**Hand-over after visit: racked large pipette tips**

The customer runs cell-culture and water-testing labs. They dispense 1 to 10 mL with hand pipettes and want sterile disposable tips, 25 upright in a lidded rack, each picked up directly with the pipette.

**Pipette (fixed):** conical nose, 15.4 mm across its end, widening 0.1 mm per mm; 20 mm enters the tip. The ejector sleeve is 20 mm outside. No standard covers this fit.

**Tip**
- Readable from 1 to 10 mL in half-millilitre steps.
- At 10 mL, liquid stays at least 20 mm below the nose.
- Reaches the bottom of a 140 mm deep vessel through a 25 mm neck, with the pipette staying outside.
- Seals with a push of 45 N or less, then ejects with 35 N or less.

**Rack**
- Heavy-handed users push with 100 N for a moment, on any tip. The fine ends must touch nothing, even then, and must be shielded from below.
- Closed: at most 180 x 150 mm and 190 mm high. Full: at most 450 g.
- Remaining tips can be counted with the rack shut.
- Opening it must not lift a full rack.

**Environment:** delivered film-wrapped and radiation-sterilised; used from 4 °C upwards. Labs may refill the rack, so it must take wiping with 70% ethanol and steam at 121 °C. The inside must be reachable for wiping without tools.

**Volume and cost:** 100,000 racks a year. This is a cheap consumable; tips are used once.

**Our means:** toolroom, moulding halls, a clean room, thermoforming, welding, printing, robot assembly and film packing. Outside suppliers cover sheet, extrusions, blow moulding, rubber, metal parts, die cutting and irradiation.

## Design

**What the brief fixes**

1. **Loads.** I size for 111 N on one tip, the brief's 100 N plus 11%. The middle tip is worst for sag. The other forces come from hands: sealing, ejecting, opening and cleaning.

2. **Material.** Everything must survive radiation, ethanol and 121 °C. Polystyrene softens near 100 °C. Polycarbonate is clear but costs more and ages in repeated steam. I use radiation-stable polypropylene: PP for base and deck, medical PP for tips and lid, with a clarified grade for the lid.

**Arranging 25 tips**

3. **Grid.** The tips stand 5 x 5, at 26.8 mm along the rack and 22 mm across. With 20 mm collars, 22 mm leaves 2 mm between the ejector sleeve and the next collar. Three rows of nine would measure 8 x 22 + 20 = 196 mm over the collars, past the 180 mm limit. Staggered rows at 22 mm would be 19 mm apart, leaving about 1.3 mm between holes for a straight stiffening rib. The straight grid leaves over 4 mm.

4. **Hanging the tips.** Standing on its point, a tip would carry 111 N on a ring 3 mm outside and 1.8 mm inside: 111 / 4.5 = 25 MPa on the end that must stay clean. Hanging by its slim taper, it would jam in the hole. So each tip hangs on square rib ends under its collar. The barrel is 16.9 mm there and the hole 17.3 mm, so it drops in freely.

5. **Closed box.** Deck and walls in one piece, open below, would save a mould but leave the fine ends exposed. I choose a box with a floor and a separate deck. The tip ends hang 2.9 mm above the floor.

**Tip: volume, seal and release**

6. **Body.** The tip is 160 mm long, with a 32 mm end cone and a barrel that grows from 12 to 16.9 mm. The wall is 0.8 mm over most of its length. The end cone holds 1.1 mL, and 10 mL reaches 108 mm above the orifice. The nose ends at 140 mm, so 32 mm stays free.

7. **Seal.** A smooth socket pressed 0.04 mm on diameter over all 20 mm would need about 90 N. One narrow ring, 2.5 mm below the mouth, does the job:
   - Its bore is 17.11 mm where the nose is 17.15 mm, a stretch of 0.23%.
   - Grip all round is 2π x 1300 MPa x 0.0023 x 5 mm² ≈ 95 N.
   - With friction of 0.25 and the cone's slope of 0.05, the push is 95 x 0.30 ≈ 29 N and release 95 x 0.20 ≈ 19 N.
   
   A second ring, 14.5 mm deeper with 0.03 mm play, steadies the tip. A ledge 2 mm beyond the seated nose stops an overdriven one. At 0.1 mm per mm, those 2 mm let a socket 0.2 mm too wide still seal.

8. **Collar ribs.** A solid collar would be over 2 mm thick at its foot and cool slowly. Six ribs, 1.5 mm thick, carry the push. After draft each is 1.18 mm wide at its end and overlaps the deck by 0.86 mm: 111 / 6.1 mm² = 18 MPa. Ribs 0.8 mm thick would see 45 MPa, above PP's yield of about 30 MPa. They stop below the band, so the sealing ring stretches evenly.

9. **Graduation.** Nineteen moulded ticks avoid a printing step. Each is a 0.04 mm step that faces the orifice and fades upward into the taper, so it is no undercut.

**Rack: stiffness without weight**

10. **Deck.** A plain 2.2 mm plate, even without holes, would sag about 0.014 x 111 x 120² / 1370 = 16 mm by the plate formula. I put a grid of ribs under it, 1.4 mm thick and 13.8 mm deep, with one cell per tip. Estimated sag is 0.8 mm, leaving 2.1 mm under the tip.

11. **Walls.** The base has 1.5 mm walls with flutes, 1.7 mm deep at the top and 2.6 mm at the foot. Bending stiffness is roughly 3.5 to 6 times that of a flat wall. A flat wall matching the lower figure would be 2.3 mm thick, use half as much plastic again and cool over twice as long.

12. **Deck joint.** Welding would close off the inside. Four barbs reach 0.8 mm into the end walls, at an estimated 2.4 N each. With 35° and 55° ramps and 14° of friction angle, fitting takes 4 x 2.4 x tan 49° = 11 N and a straight pull-off 4 x 2.4 x tan 69° = 25 N. The base weighs about 1.3 N, so it stays on when the rack is carried by its flange. A thumb under one corner should need about 6 N.

13. **Lid.** A hinged lid would stand upright beside the pipetting hand. A lift-off lid can be put aside, and needs no latch. Eight thin ribs stop it on the deck's rim, with its ceiling 1 mm above the collars. Wedges on the ribs centre it from about 3 mm aside. Those on the long walls are 0.15 mm tight a side, for an estimated 2 N of grip.

**Four moulds and what they ask**

All pieces are injection moulded; 100,000 racks means 2.5 million tips.

- **Tip:** clean room, polished core held at the orifice, gate at the band. The flow path is 160 / 0.8 = 200 walls long, so it needs an easy-flow grade. The rings stand at most 0.14 mm proud, so they strip off the core.
- **Deck:** straight pull, drafted ribs, and a slide at each end for the barbs.
- **Base:** deep core, 0.6° draft, flutes that open toward the foot, and a slide at each end for the slots. The sprue mark sits inside a 0.6 mm standing rim, clear of the bench.
- **Lid:** polished straight-pull tool, central gate, 0.9 mm ribs on 1.2 mm walls to limit sink.

**Bought in:** PP granulate, film, labels, cartons and irradiation. There are no fasteners.

**From mould to sterile pack**

1. Mould, cool and inspect.
2. Press the deck into the base until four barbs snap.
3. Load 25 tips, point down.
4. Press on the lid.
5. Wrap, label, case and irradiate.

**Check against the brief**

| Target | Verdict |
|---|---|
| 25 tips, 1 to 10 mL in 0.5 mL steps | Met in layout; readability to be tested |
| Liquid 20 mm below nose | Met: 32 mm |
| 140 mm reach, 25 mm neck | Met: 160 mm long, 20 mm collar |
| Fits nose and sleeve | Met on nominal sizes: 17.15 mm nose in a 17.11 mm ring, 20 mm sleeve on a 20 mm collar |
| Seal ≤ 45 N, eject ≤ 35 N | 29 N and 19 N worked, about 30 N to eject after a 45 N push; to be tested. Open after a 100 N push: about 67 N |
| 100 N on any tip, ends free | 2.1 mm left at 111 N by estimate; to be tested |
| Ends shielded from below | Met: closed floor |
| 180 x 150 x 190 mm | Met: 163 x 132 x 168 mm |
| 450 g | Met: about 360 g (tips 125 g, rack and lid 235 g) |
| Count with rack shut | Met: clear lid |
| Opening does not lift a full rack | 2 N grip against 3 N left below; to be tested |
| Ethanol, radiation, 121 °C, cold use | Material suits; warping and cold knocks to be tested |
| Wipe inside without tools | Deck comes off by hand; force to be tested |
| 100,000 a year | Not shown: cavities and cycle times for 2.5 million tips and 100,000 of each rack piece to be worked out |
| Cheap | Not costed; moulds, material and machine time to be priced before release |

**Trade-offs and open points**

- A harder push raises the ejection force: after 100 N, expect about 67 N, nearly twice the limit. Either the ledge must stop the nose about 0.3 mm past its seat, not 2 mm, which lets a socket be only 0.03 mm too wide, or the customer must say whether 35 N applies after such a push.
- The lid's grip is tuned in the tool and relaxes with age. An empty rack weighs about 1.8 N without its lid, so a new lid may lift it. A full rack picked up by its lid may drop away; the label must tell users to carry it by the base.
- The lid does not seal. The film is the sterile barrier, and steam enters with the lid loose.
- Collar ribs thicker than the wall may leave sink marks in the bore near the steadying ring. Trial mouldings must be measured there and the core corrected if the tip rocks.
- The 0.04 mm ticks are faint and have no numbers. If users misread them, the graduation must be printed.

design.py (build123d, millimetres) builds the pieces and their assembly, and ends with product, the parts list, where each made piece names the folder of its shop programs. Its other words: bodies: what moves as one, the first standing still; joins: how the copies of a body hold; joints: a tree, each at 0 in the pose drawn; after: joints that move first; holds_by: the pair that keeps a setting, or hand, or load; loose: taken away before the rest moves; stops: copies that meet at the end of a range; order: each copy with the way it comes from, and how far; show: about six seconds of the product at work; beside: lies by the product; carries: the load of its use; yearly: how many are made in a year; spec: the ratings, loads, sizes and flows of such a product; turn: leaves its place by turning.

FILE: design.py
"""Rack of 25 pipette tips, 1 to 10 mL: fluted base, snap-in deck, friction lid."""
from math import asin, atan, cos, degrees, pi, radians, sin, tan

from build123d import *


DRAFT, RIB_DRAFT = 1, 0.5
CORNER_R, INNER_R = 2.2, 0.5
PIP_D, PIP_H = 3, 0.2  # gate mark on the lid and under the base

# Base
BASE_L, BASE_W, BASE_H = 155, 124, 137  # at its rim
BASE_WALL = 1.5  # walls and closed floor
BASE_DRAFT = 0.6
FOOT_H = 0.6  # standing rim, which keeps floor and gate mark off the bench
BASE_LEAD = 0.5  # chamfer inside the rim
FLUTES_LONG, FLUTES_SHORT, FLUTE_PITCH = 9, 7, 16.2
FLUTE_H, FLUTE_R_FOOT, FLUTE_R_TOP = 129, 10, 7.8
FLUTE_OFFSET = 6  # from the rim's face out to a flute's axis

# Deck; heights from the underside of its flange
FLANGE_OUT, FLANGE_T = 2, 2
DECK_TOP, DECK_T = 5, 2.2
RIM_H, RIM_T = 10, 1.5
COLUMNS, ROWS, PITCH_X, PITCH_Y = 5, 5, 26.8, 22
HOLE_D, LEAD_D = 17.3, 17.8
LEAD_H, HOLE_DRAFT = 0.5, 5  # under its lead-in a hole widens again
SKIRT_H, SKIRT_T, SKIRT_PLAY, SKIRT_LEAD = 6, 1.2, 0.2, 0.5  # locates the deck in the base
WEB_T, WEB_H, WEB_IN = 1.4, 11, 5  # rib grid under the plate, deeper where it clears the flutes
SKIRT_IN = BASE_WALL + SKIRT_PLAY

# Two barbs at each end of the skirt snap into slots in the base; a thumb under the flange frees them
BARB_PITCH, BARB_L, BARB_BITE, BARB_T = 80, 6, 0.8, 1.3  # bite: past the inside of the wall
BARB_DROP, BARB_LAND = 2.15, 0.3  # its crest, under the flange
BARB_HOLD, BARB_LEAD = 55, 35  # upper and lower ramp, from the upright
SLOT_L, SLOT_DROP, SLOT_H = 7.5, 1.5, 2.3  # close under the flange

# Lid; heights from its edge, which goes round the deck's flange
LID_H, LID_TOP, LID_WALL, LID_PLAY = 30, 1.5, 1.2, 0.8  # top
LID_CORNER_R, LID_EDGE_R = 2.8, 1.2
LID_LEAD = 0.6  # chamfer inside the edge
LID_OUT = FLANGE_OUT + LID_PLAY + LID_WALL
LID_L, LID_W = BASE_L + 2 * LID_OUT, BASE_W + 2 * LID_OUT
STOP_T, STOP_REACH, STOP_INSET, STOP_Z = 0.9, 8, 14.5, 9.5  # ribs that stand on the deck's rim, also when the lid comes down off centre
GUIDE_LAND, GUIDE_H, GUIDE_ANGLE = 2, 5.5, 30  # each rib runs out as a low wedge that centres the lid on the rim
GUIDE_PLAY, GUIDE_GRIP = 0.2, 0.15  # the short walls' wedges clear the rim, the long walls' grip it

# Tip; heights from its orifice
TIP_L, END_D, KNEE_Z, KNEE_D = 160, 3, 32, 12
TIP_WALL, ORIFICE_D = 0.8, 1.8
BARREL_TAPER, SOCKET_TAPER = 0.047, 0.1  # on the diameter
COLLAR_H, COLLAR_D, BAND_H = 23, 20, 4.5
RIBS, RIB_T = 6, 1.5
MOUTH_D, MOUTH_H = 18.4, 1.5  # flared entry
NOSE_D, NOSE_DEPTH = 15.4, 20  # end and seat of a 10 mL pipette's cone, tapered like the socket
LEDGE_D, LEDGE_RUN = 14.8, 24  # ledge that stops an overdriven cone, and its run-out into the barrel
LEDGE_GAP = 2  # under the seated cone, so that it wedges in the sealing ring before it can bottom
RING_R = 1.5  # section of both rings in the socket
SEAL_DEPTH, SEAL_PRESS = 2.5, 0.04  # sealing ring, in the even wall of the band above the ribs
STEADY_DEPTH, STEADY_PLAY = 17, 0.03  # ring that keeps the tip from rocking on the cone
MARKS_ML = [half / 2 for half in range(2, 21)]  # graduation from 1 to 10 mL
MARK_H, MARK_RUN, MARK_ARC = 0.04, 2, 25  # a tick is a step toward the orifice that fades upward into the taper: no undercut
HANG = TIP_L - COLLAR_H
BAND_Z, BAND_R = TIP_L - BAND_H, COLLAR_D / 2 - BAND_H * tan(radians(RIB_DRAFT))

LID_LEAN, LID_Y = 58, 37
EMPTY = [(4, 0), (4, 1)]
LYING = [(53, -211, 60.5), (90.5, -228, 59)]

UP = (Align.CENTER, Align.CENTER, Align.MIN)
DOWN = (Align.CENTER, Align.CENTER, Align.MAX)


def spaced(count, pitch):
    return [(i - (count - 1) / 2) * pitch for i in range(count)]


def drafted(grow, corner, z, height, end_r=0):
    """The outline of the base's rim, grown all round, drawn up or down from z with draft and rounded at its end."""
    with BuildPart(mode=Mode.PRIVATE) as block:
        with BuildSketch(Plane.XY.offset(z)):
            RectangleRounded(BASE_L + 2 * grow, BASE_W + 2 * grow, corner)
        extrude(amount=height, taper=DRAFT)
        if end_r:
            fillet(block.edges().group_by(Axis.Z)[-1 if height > 0 else 0], end_r)
    return block.part


def fluted_block(inset, bottom):
    """The base's outside or, inset by its wall, the room in it."""
    flutes = [(x, y) for x in spaced(FLUTES_LONG, FLUTE_PITCH) for y in spaced(2, BASE_W + 2 * FLUTE_OFFSET)]
    flutes += [(x, y) for y in spaced(FLUTES_SHORT, FLUTE_PITCH) for x in spaced(2, BASE_L + 2 * FLUTE_OFFSET)]
    with BuildPart(mode=Mode.PRIVATE) as block:
        with BuildSketch(Plane.XY.offset(BASE_H)):
            Rectangle(BASE_L - 2 * inset, BASE_W - 2 * inset)
        extrude(amount=bottom - BASE_H, taper=BASE_DRAFT)
        fillet(block.edges().group_by(Axis.Z)[1], CORNER_R - inset)
        with Locations(*flutes):
            Cone(FLUTE_R_FOOT + inset, FLUTE_R_TOP + inset, FLUTE_H + inset, align=UP, mode=Mode.SUBTRACT)
    return block.part


def make_base():
    with BuildPart() as base:
        add(fluted_block(0, 0))
        add(fluted_block(BASE_WALL, FOOT_H + BASE_WALL), mode=Mode.SUBTRACT)
        # The walls go on under the floor as a standing rim
        floor = base.faces().filter_by(Plane.XY).sort_by(Axis.Z)[1]
        recess = Pos(0, 0, -BASE_WALL) * floor
        fillet(floor.edges(), INNER_R)
        extrude(recess, FOOT_H, dir=(0, 0, -1), mode=Mode.SUBTRACT)
        with Locations((0, 0, FOOT_H)):
            Cylinder(PIP_D / 2, PIP_H, align=DOWN)
        # Lead-in and slots for the deck
        land = BASE_WALL - BASE_LEAD
        with BuildSketch(Plane.XY.offset(BASE_H)):
            RectangleRounded(BASE_L - 2 * land, BASE_W - 2 * land, CORNER_R - land)
        extrude(amount=-2 * BASE_LEAD, taper=BARB_LEAD, mode=Mode.SUBTRACT)
        with Locations((0, 0, BASE_H - SLOT_DROP)), GridLocations(0, BARB_PITCH, 1, 2):
            Box(BASE_L, SLOT_L, SLOT_H, align=DOWN, mode=Mode.SUBTRACT)
    return base.part


def make_deck():
    with BuildPart() as deck:
        # Flange, rim and the tray inside the rim
        add(drafted(FLANGE_OUT, CORNER_R, 0, FLANGE_T))
        add(drafted(RIM_H * tan(radians(DRAFT)), CORNER_R, 0, RIM_H))
        add(drafted(-RIM_T, 2 * INNER_R, RIM_H, DECK_TOP - RIM_H, INNER_R), mode=Mode.SUBTRACT)
        # Skirt with its lead-in and barbs
        add(drafted(-SKIRT_IN, CORNER_R - INNER_R, 0, -SKIRT_H))
        chamfer(deck.edges().group_by(Axis.Z)[0], SKIRT_LEAD)
        crest = BASE_L / 2 - BASE_WALL + BARB_BITE
        with BuildSketch(*[Plane.XZ.offset(y) for y in spaced(2, BARB_PITCH)]):
            Polygon((crest, -BARB_DROP - BARB_LAND), (crest, -BARB_DROP), (crest - BARB_T, BARB_T / tan(radians(BARB_HOLD)) - BARB_DROP),
                    (crest - BARB_T, -BARB_T / tan(radians(BARB_LEAD)) - BARB_DROP - BARB_LAND), align=None)
            mirror(about=Plane.YZ)
        extrude(amount=BARB_L / 2, both=True)
        # One cell cored out under each tip leaves the rib grid
        add(drafted(-WEB_IN, CORNER_R, 0, -WEB_H))
        with BuildSketch(Plane.XY.offset(DECK_TOP - DECK_T)) as cells:
            Rectangle(BASE_L - 2 * (SKIRT_IN + SKIRT_T), BASE_W - 2 * (SKIRT_IN + SKIRT_T))
            with GridLocations(PITCH_X, 0, COLUMNS - 1, 1):
                Rectangle(WEB_T, BASE_W, mode=Mode.SUBTRACT)
            with GridLocations(0, PITCH_Y, 1, ROWS - 1):
                Rectangle(BASE_L, WEB_T, mode=Mode.SUBTRACT)
            fillet(cells.vertices(), INNER_R)
        extrude(amount=DECK_T - DECK_TOP - WEB_H, taper=-RIB_DRAFT, mode=Mode.SUBTRACT)
        # Tip holes: a lead-in from above, draft from below
        with Locations((0, 0, DECK_TOP - LEAD_H)), GridLocations(PITCH_X, PITCH_Y, COLUMNS, ROWS):
            Cone(HOLE_D / 2, LEAD_D / 2, LEAD_H, align=UP, mode=Mode.SUBTRACT)
            Cone(HOLE_D / 2 + DECK_T * tan(radians(HOLE_DRAFT)), HOLE_D / 2, DECK_T, align=DOWN, mode=Mode.SUBTRACT)
    return deck.part


def lid_ribs():
    """Two ribs on each wall, notched for the deck's rim: a shoulder stands on it, a wedge goes down outside it."""
    ceiling, rib = LID_H - LID_TOP, STOP_REACH - LID_WALL / 2
    with BuildPart(mode=Mode.PRIVATE) as ribs:
        with BuildSketch(Plane.XY.offset(ceiling)):
            with GridLocations(LID_L - 2 * STOP_INSET, LID_W - LID_WALL - rib, 2, 2):
                Rectangle(STOP_T, rib)
            with GridLocations(LID_L - LID_WALL - rib, LID_W - 2 * STOP_INSET, 2, 2):
                Rectangle(rib, STOP_T)
        extrude(amount=STOP_Z - GUIDE_LAND - GUIDE_H - ceiling, taper=RIB_DRAFT)
        land, flare = GUIDE_LAND * tan(radians(DRAFT)), GUIDE_H * tan(radians(GUIDE_ANGLE))
        for depth, spread in ((0, 0), (GUIDE_LAND, land), (GUIDE_LAND + GUIDE_H, flare)):
            with BuildSketch(Plane.XY.offset(STOP_Z - depth)):
                Rectangle(BASE_L + 2 * (spread + GUIDE_PLAY), BASE_W + 2 * (spread - GUIDE_GRIP))
        loft(ruled=True, mode=Mode.SUBTRACT)
    return ribs.part


def make_lid():
    with BuildPart() as lid:
        add(drafted(LID_OUT, LID_CORNER_R, 0, LID_H, LID_EDGE_R))
        add(drafted(LID_OUT - LID_WALL, LID_CORNER_R - LID_WALL, 0, LID_H - LID_TOP, INNER_R), mode=Mode.SUBTRACT)
        chamfer(lid.faces().sort_by(Axis.Z)[0].inner_wires()[0].edges(), LID_LEAD)
        add(lid_ribs())
        with Locations((0, 0, LID_H)):
            Cylinder(PIP_D / 2, PIP_H, align=UP)
    return lid.part


def outer_r(z):
    """The tip's outside radius at height z: end cone, barrel, socket."""
    cone = END_D + (KNEE_D - END_D) * min(z / KNEE_Z, 1)
    return (cone + BARREL_TAPER * max(min(z, HANG) - KNEE_Z, 0) + SOCKET_TAPER * max(z - HANG, 0)) / 2


def bore_r(z):
    """The inside radius from the knee up."""
    return outer_r(z) - TIP_WALL


def level(ml):
    """The height at which the tip holds so many millilitres."""
    r0, r1 = ORIFICE_D / 2, bore_r(KNEE_Z)
    over_knee = 1000 * ml - pi * KNEE_Z * (r0**2 + r0 * r1 + r1**2) / 3
    rate = BARREL_TAPER / 2 if over_knee > 0 else (r1 - r0) / KNEE_Z
    return KNEE_Z + ((r1**3 + 3 * rate * over_knee / pi) ** (1 / 3) - r1) / rate


def tip_bore():
    """The passage from orifice to mouth, with the ledge and the two rings that the pipette's cone meets."""
    ledge = TIP_L - NOSE_DEPTH - LEDGE_GAP
    with BuildPart(mode=Mode.PRIVATE) as bore:
        with BuildSketch(Plane.XZ):
            Polygon((0, 0), (ORIFICE_D / 2, 0), *[(bore_r(z), z) for z in (KNEE_Z, ledge - LEDGE_RUN)], (LEDGE_D / 2, ledge),
                    *[(bore_r(z), z) for z in (ledge, TIP_L - MOUTH_H)], (MOUTH_D / 2, TIP_L), (0, TIP_L), align=None)
            for depth, fit in ((SEAL_DEPTH, -SEAL_PRESS), (STEADY_DEPTH, STEADY_PLAY)):
                with Locations(((NOSE_D + SOCKET_TAPER * (NOSE_DEPTH - depth) + fit) / 2 + RING_R, TIP_L - depth)):
                    Circle(RING_R, mode=Mode.SUBTRACT)
        revolve(axis=Axis.Z)
    return bore.part


def make_tip():
    with BuildPart() as tip:
        # End cone, barrel, socket and the band that the ejector pushes on
        with BuildSketch(Plane.XZ):
            Polygon((0, 0), *[(outer_r(z), z) for z in (0, KNEE_Z, HANG, BAND_Z)],
                    (BAND_R, BAND_Z), (COLLAR_D / 2, TIP_L), (0, TIP_L), align=None)
        revolve(axis=Axis.Z)
        # Collar ribs, whose square ends stand on the deck
        with BuildSketch(Plane.XY.offset(BAND_Z)):
            with PolarLocations(BAND_R - 0.04, RIBS):
                Rectangle(COLLAR_D / 4, RIB_T, align=(Align.MAX, Align.CENTER))
        extrude(amount=HANG - BAND_Z, taper=RIB_DRAFT)
        # Graduation: long ticks at whole millilitres, short ones between
        for marks, arc in ((MARKS_ML[::2], 2 * MARK_ARC), (MARKS_ML[1::2], MARK_ARC)):
            with BuildSketch(Plane.XZ.rotated((0, 0, 90 - arc / 2))):
                with Locations(*[(outer_r(level(ml)) + MARK_H, level(ml)) for ml in marks]):
                    Rectangle(TIP_WALL / 2, MARK_RUN, align=(Align.MAX, Align.MIN))
            revolve(axis=Axis.Z, revolution_arc=arc)
        add(tip_bore(), mode=Mode.SUBTRACT)
    return tip.part


# Tips hang in the deck on their ribs
RACKED = [Location((x, y, BASE_H + DECK_TOP - HANG))
          for row, y in enumerate(spaced(ROWS, PITCH_Y)) for column, x in enumerate(spaced(COLUMNS, PITCH_X))
          if (column, row) not in EMPTY]

LIE = atan((BAND_R - KNEE_D / 2) / (BAND_Z - KNEE_Z))
LIE_Z = KNEE_D / 2 * cos(LIE) - KNEE_Z * sin(LIE)
ON_BENCH = [Location((x, y, LIE_Z), (0, 0, heading)) * Rot(Y=90 - degrees(LIE)) * Rot(Z=-180 / RIBS) for x, y, heading in LYING]

LID_SEAT = Vector(0, 0, BASE_H + RIM_H - STOP_Z)
LEAN = asin((LID_SEAT.Z + (LID_PLAY + LID_WALL) * tan(radians(LID_LEAN / 2))) / LID_L)
LID_AT = Vector(BASE_L / 2 + FLANGE_OUT + LID_L / 2 * cos(LEAN), LID_Y, LID_L / 2 * sin(LEAN))
LID_PLACE = Location(LID_AT, (0, degrees(LEAN), 0))

if __name__ == "__main__":
    base, deck, lid, tip = make_base(), make_deck(), make_lid(), make_tip()
    assembly = Compound(children=[
        Location((0, 0, 0)) * base,  # Base
        Location((0, 0, BASE_H)) * deck,  # Deck
        LID_PLACE * lid,  # Lid
        *[place * tip for place in RACKED + ON_BENCH],  # Tip
    ])

SWING_AXIS, SWING_AT = Vector(sin(LEAN / 2), 0, cos(LEAN / 2)), (LID_AT + LID_SEAT) / 2
LID_LIFT, TIP_LIFT = 100, HANG + 10
LID_EDGE, LID_CROWN = [(LID_PLACE * Pos(point)).position for point in ((0, -LID_W / 2, 0), (0, STOP_REACH - LID_W / 2, LID_H))]

TIPS = [f"Tip-{n + 1}" for n in range(len(RACKED))]
SPARE = [f"Tip-{len(RACKED) + n + 1}" for n in range(len(ON_BENCH))]
NEXT_TIP, MIDDLE_TIP = "Tip-4", "Tip-11"
MOUTH = RACKED[TIPS.index(NEXT_TIP)].position + Vector(0, 0, TIP_L)
SEAT = SEAL_PRESS / SOCKET_TAPER  # the cone's travel from the sealing ring to its seat
PUSHED = SEAT + 0.15  # and to where a firm hand takes it
COLLAR_GRIP = MOUTH + Vector(COLLAR_D / 2, 0, -BAND_H)

product = {
    "name": "Rack of 25 pipette tips, 1 to 10 mL",
    "yearly": 100000,
    "pieces": {  # all four are of radiation-stable PP, for sterilising
        "Base": {"folder": "base", "material": "PP", "finish": "#1683d0 plastic"},
        "Deck": {"folder": "deck", "material": "PP", "finish": "#1683d0 plastic"},
        "Lid": {"folder": "lid", "material": "PP medical", "finish": "clear"},  # a clarified grade
        "Tip": {"folder": "tip", "material": "PP medical", "finish": "translucent white plastic"},
    },
    "bodies": {"rack": ["Base-1", "Deck-1"], "lid": ["Lid-1"], **{name.lower(): [name] for name in TIPS}},
    "joins": [["Deck-1", "Base-1", "snap"]],  # comes apart by hand, for cleaning
    "joints": [
        {"name": "lid", "type": "turn-slide", "on": "rack", "moves": "lid", "at": SWING_AT, "axis": [0, 0, 1], "about": SWING_AXIS,
         "range": {"slide": [0, LID_LIFT], "turn": [0, 180]}, "after": {"lid.slide": LID_LIFT, "lid.turn": 180},
         "loose": True, "holds_by": ["Lid-1", "Deck-1"]},
        *[{"name": name.lower(), "type": "slide", "on": "rack", "moves": name.lower(), "at": place.position, "axis": [0, 0, 1],
           "range": [0, TIP_LIFT], "loose": True} for name, place in zip(TIPS, RACKED)],
    ],
    "stops": [{"joint": "lid.slide", "at": 0, "between": ["Lid-1", "Deck-1"]},
              *[{"joint": name.lower(), "at": 0, "between": [name, "Deck-1"]} for name in TIPS]],
    "beside": SPARE,
    "carries": [{"on": [MIDDLE_TIP], "newtons": 111}],  # the hardest push of a pipette on one tip; it lasts a moment and is no standing load
    "order": [
        {"put": ["Base-1"]},
        {"put": ["Deck-1"], "from": [0, 0, 1], "travel": 20},
        {"put": TIPS, "from": [0, 0, 1], "travel": TIP_LIFT},
        {"put": SPARE, "from": [0, 0, 1], "travel": 30},
        {"put": ["Lid-1"], "from": [0, 0, 1], "travel": 170},
    ],
    "show": [
        {"move": {"tip-4": TIP_LIFT}, "seconds": 1.2},
        {"move": {"tip-4": 0}, "seconds": 1},
        {"move": {"lid.slide": LID_LIFT}, "seconds": 0.8},
        {"move": {"lid.turn": 180}, "seconds": 1.4},
        {"move": {"lid.slide": 0}, "seconds": 1.6},
    ],
    "spec": {
        "mates": [],  # socket, holes and footprint are the maker's own sizes
        "wetted": TIPS + SPARE,
        "meets": ["water", "ethanol", "autoclave"],
        "range_c": [4, 121],
        # In "tip on" and "tip eject" the hand holds the pipette, whose cone and sleeve push on the tip's mouth
        "acts": [
            {"act": "lift", "mate": "bench", "grip": "Base-1", "at": [0, -BASE_W / 2, BASE_H * 2 / 3],
             "curve": [[0, 0], [1, 3.5], [50, 3.5]], "source": "worked"},
            {"act": "lid lift", "joint": "lid.slide", "from": 0, "to": 40, "grip": "Lid-1", "at": LID_EDGE, "hold": "Base-1",
             "by": [["Lid-1", "Deck-1"]], "curve": [[0, 2.5], [GUIDE_LAND, 2], [GUIDE_LAND + 0.3, 0.5], [40, 0.5]], "source": "worked"},
            {"act": "tip on", "mate": "cone of a 10 mL pipette", "grip": NEXT_TIP, "at": MOUTH, "hold": "Base-1",
             "by": ["stretch of the sealing ring on the pipette's cone"], "curve": [[0, 0], [SEAT, 29], [PUSHED, 40]], "source": "worked"},
            {"act": "tip from hole", "joint": "tip-4", "from": 0, "to": TIP_LIFT, "grip": NEXT_TIP, "at": COLLAR_GRIP, "hold": "Base-1",
             "by": [], "curve": [[0, 0.05], [TIP_LIFT, 0.05]], "source": "worked"},
            {"act": "lid lower", "joint": "lid.slide", "from": 40, "to": 0, "grip": "Lid-1", "at": LID_CROWN, "hold": "Base-1",
             "by": [["Lid-1", "Deck-1"]], "curve": [[40, -0.5], [GUIDE_LAND + 0.3, -0.5], [GUIDE_LAND, 5.6], [GUIDE_LAND - 0.2, 1.1], [0, 1.6]], "source": "worked"},
            {"act": "tip eject", "mate": "cone of a 10 mL pipette", "grip": NEXT_TIP, "at": MOUTH,
             "by": ["friction of the sealing ring on the pipette's cone"], "curve": [[0, 0], [0.05, 27], [PUSHED, 0], [3, 0]], "source": "worked"},
            {"act": "tip into hole", "joint": "tip-4", "from": TIP_LIFT, "to": 0, "grip": NEXT_TIP, "at": COLLAR_GRIP, "hold": "Base-1",
             "by": [], "curve": [[TIP_LIFT, -0.05], [0, -0.05]], "source": "worked"},
        ],
    },
}
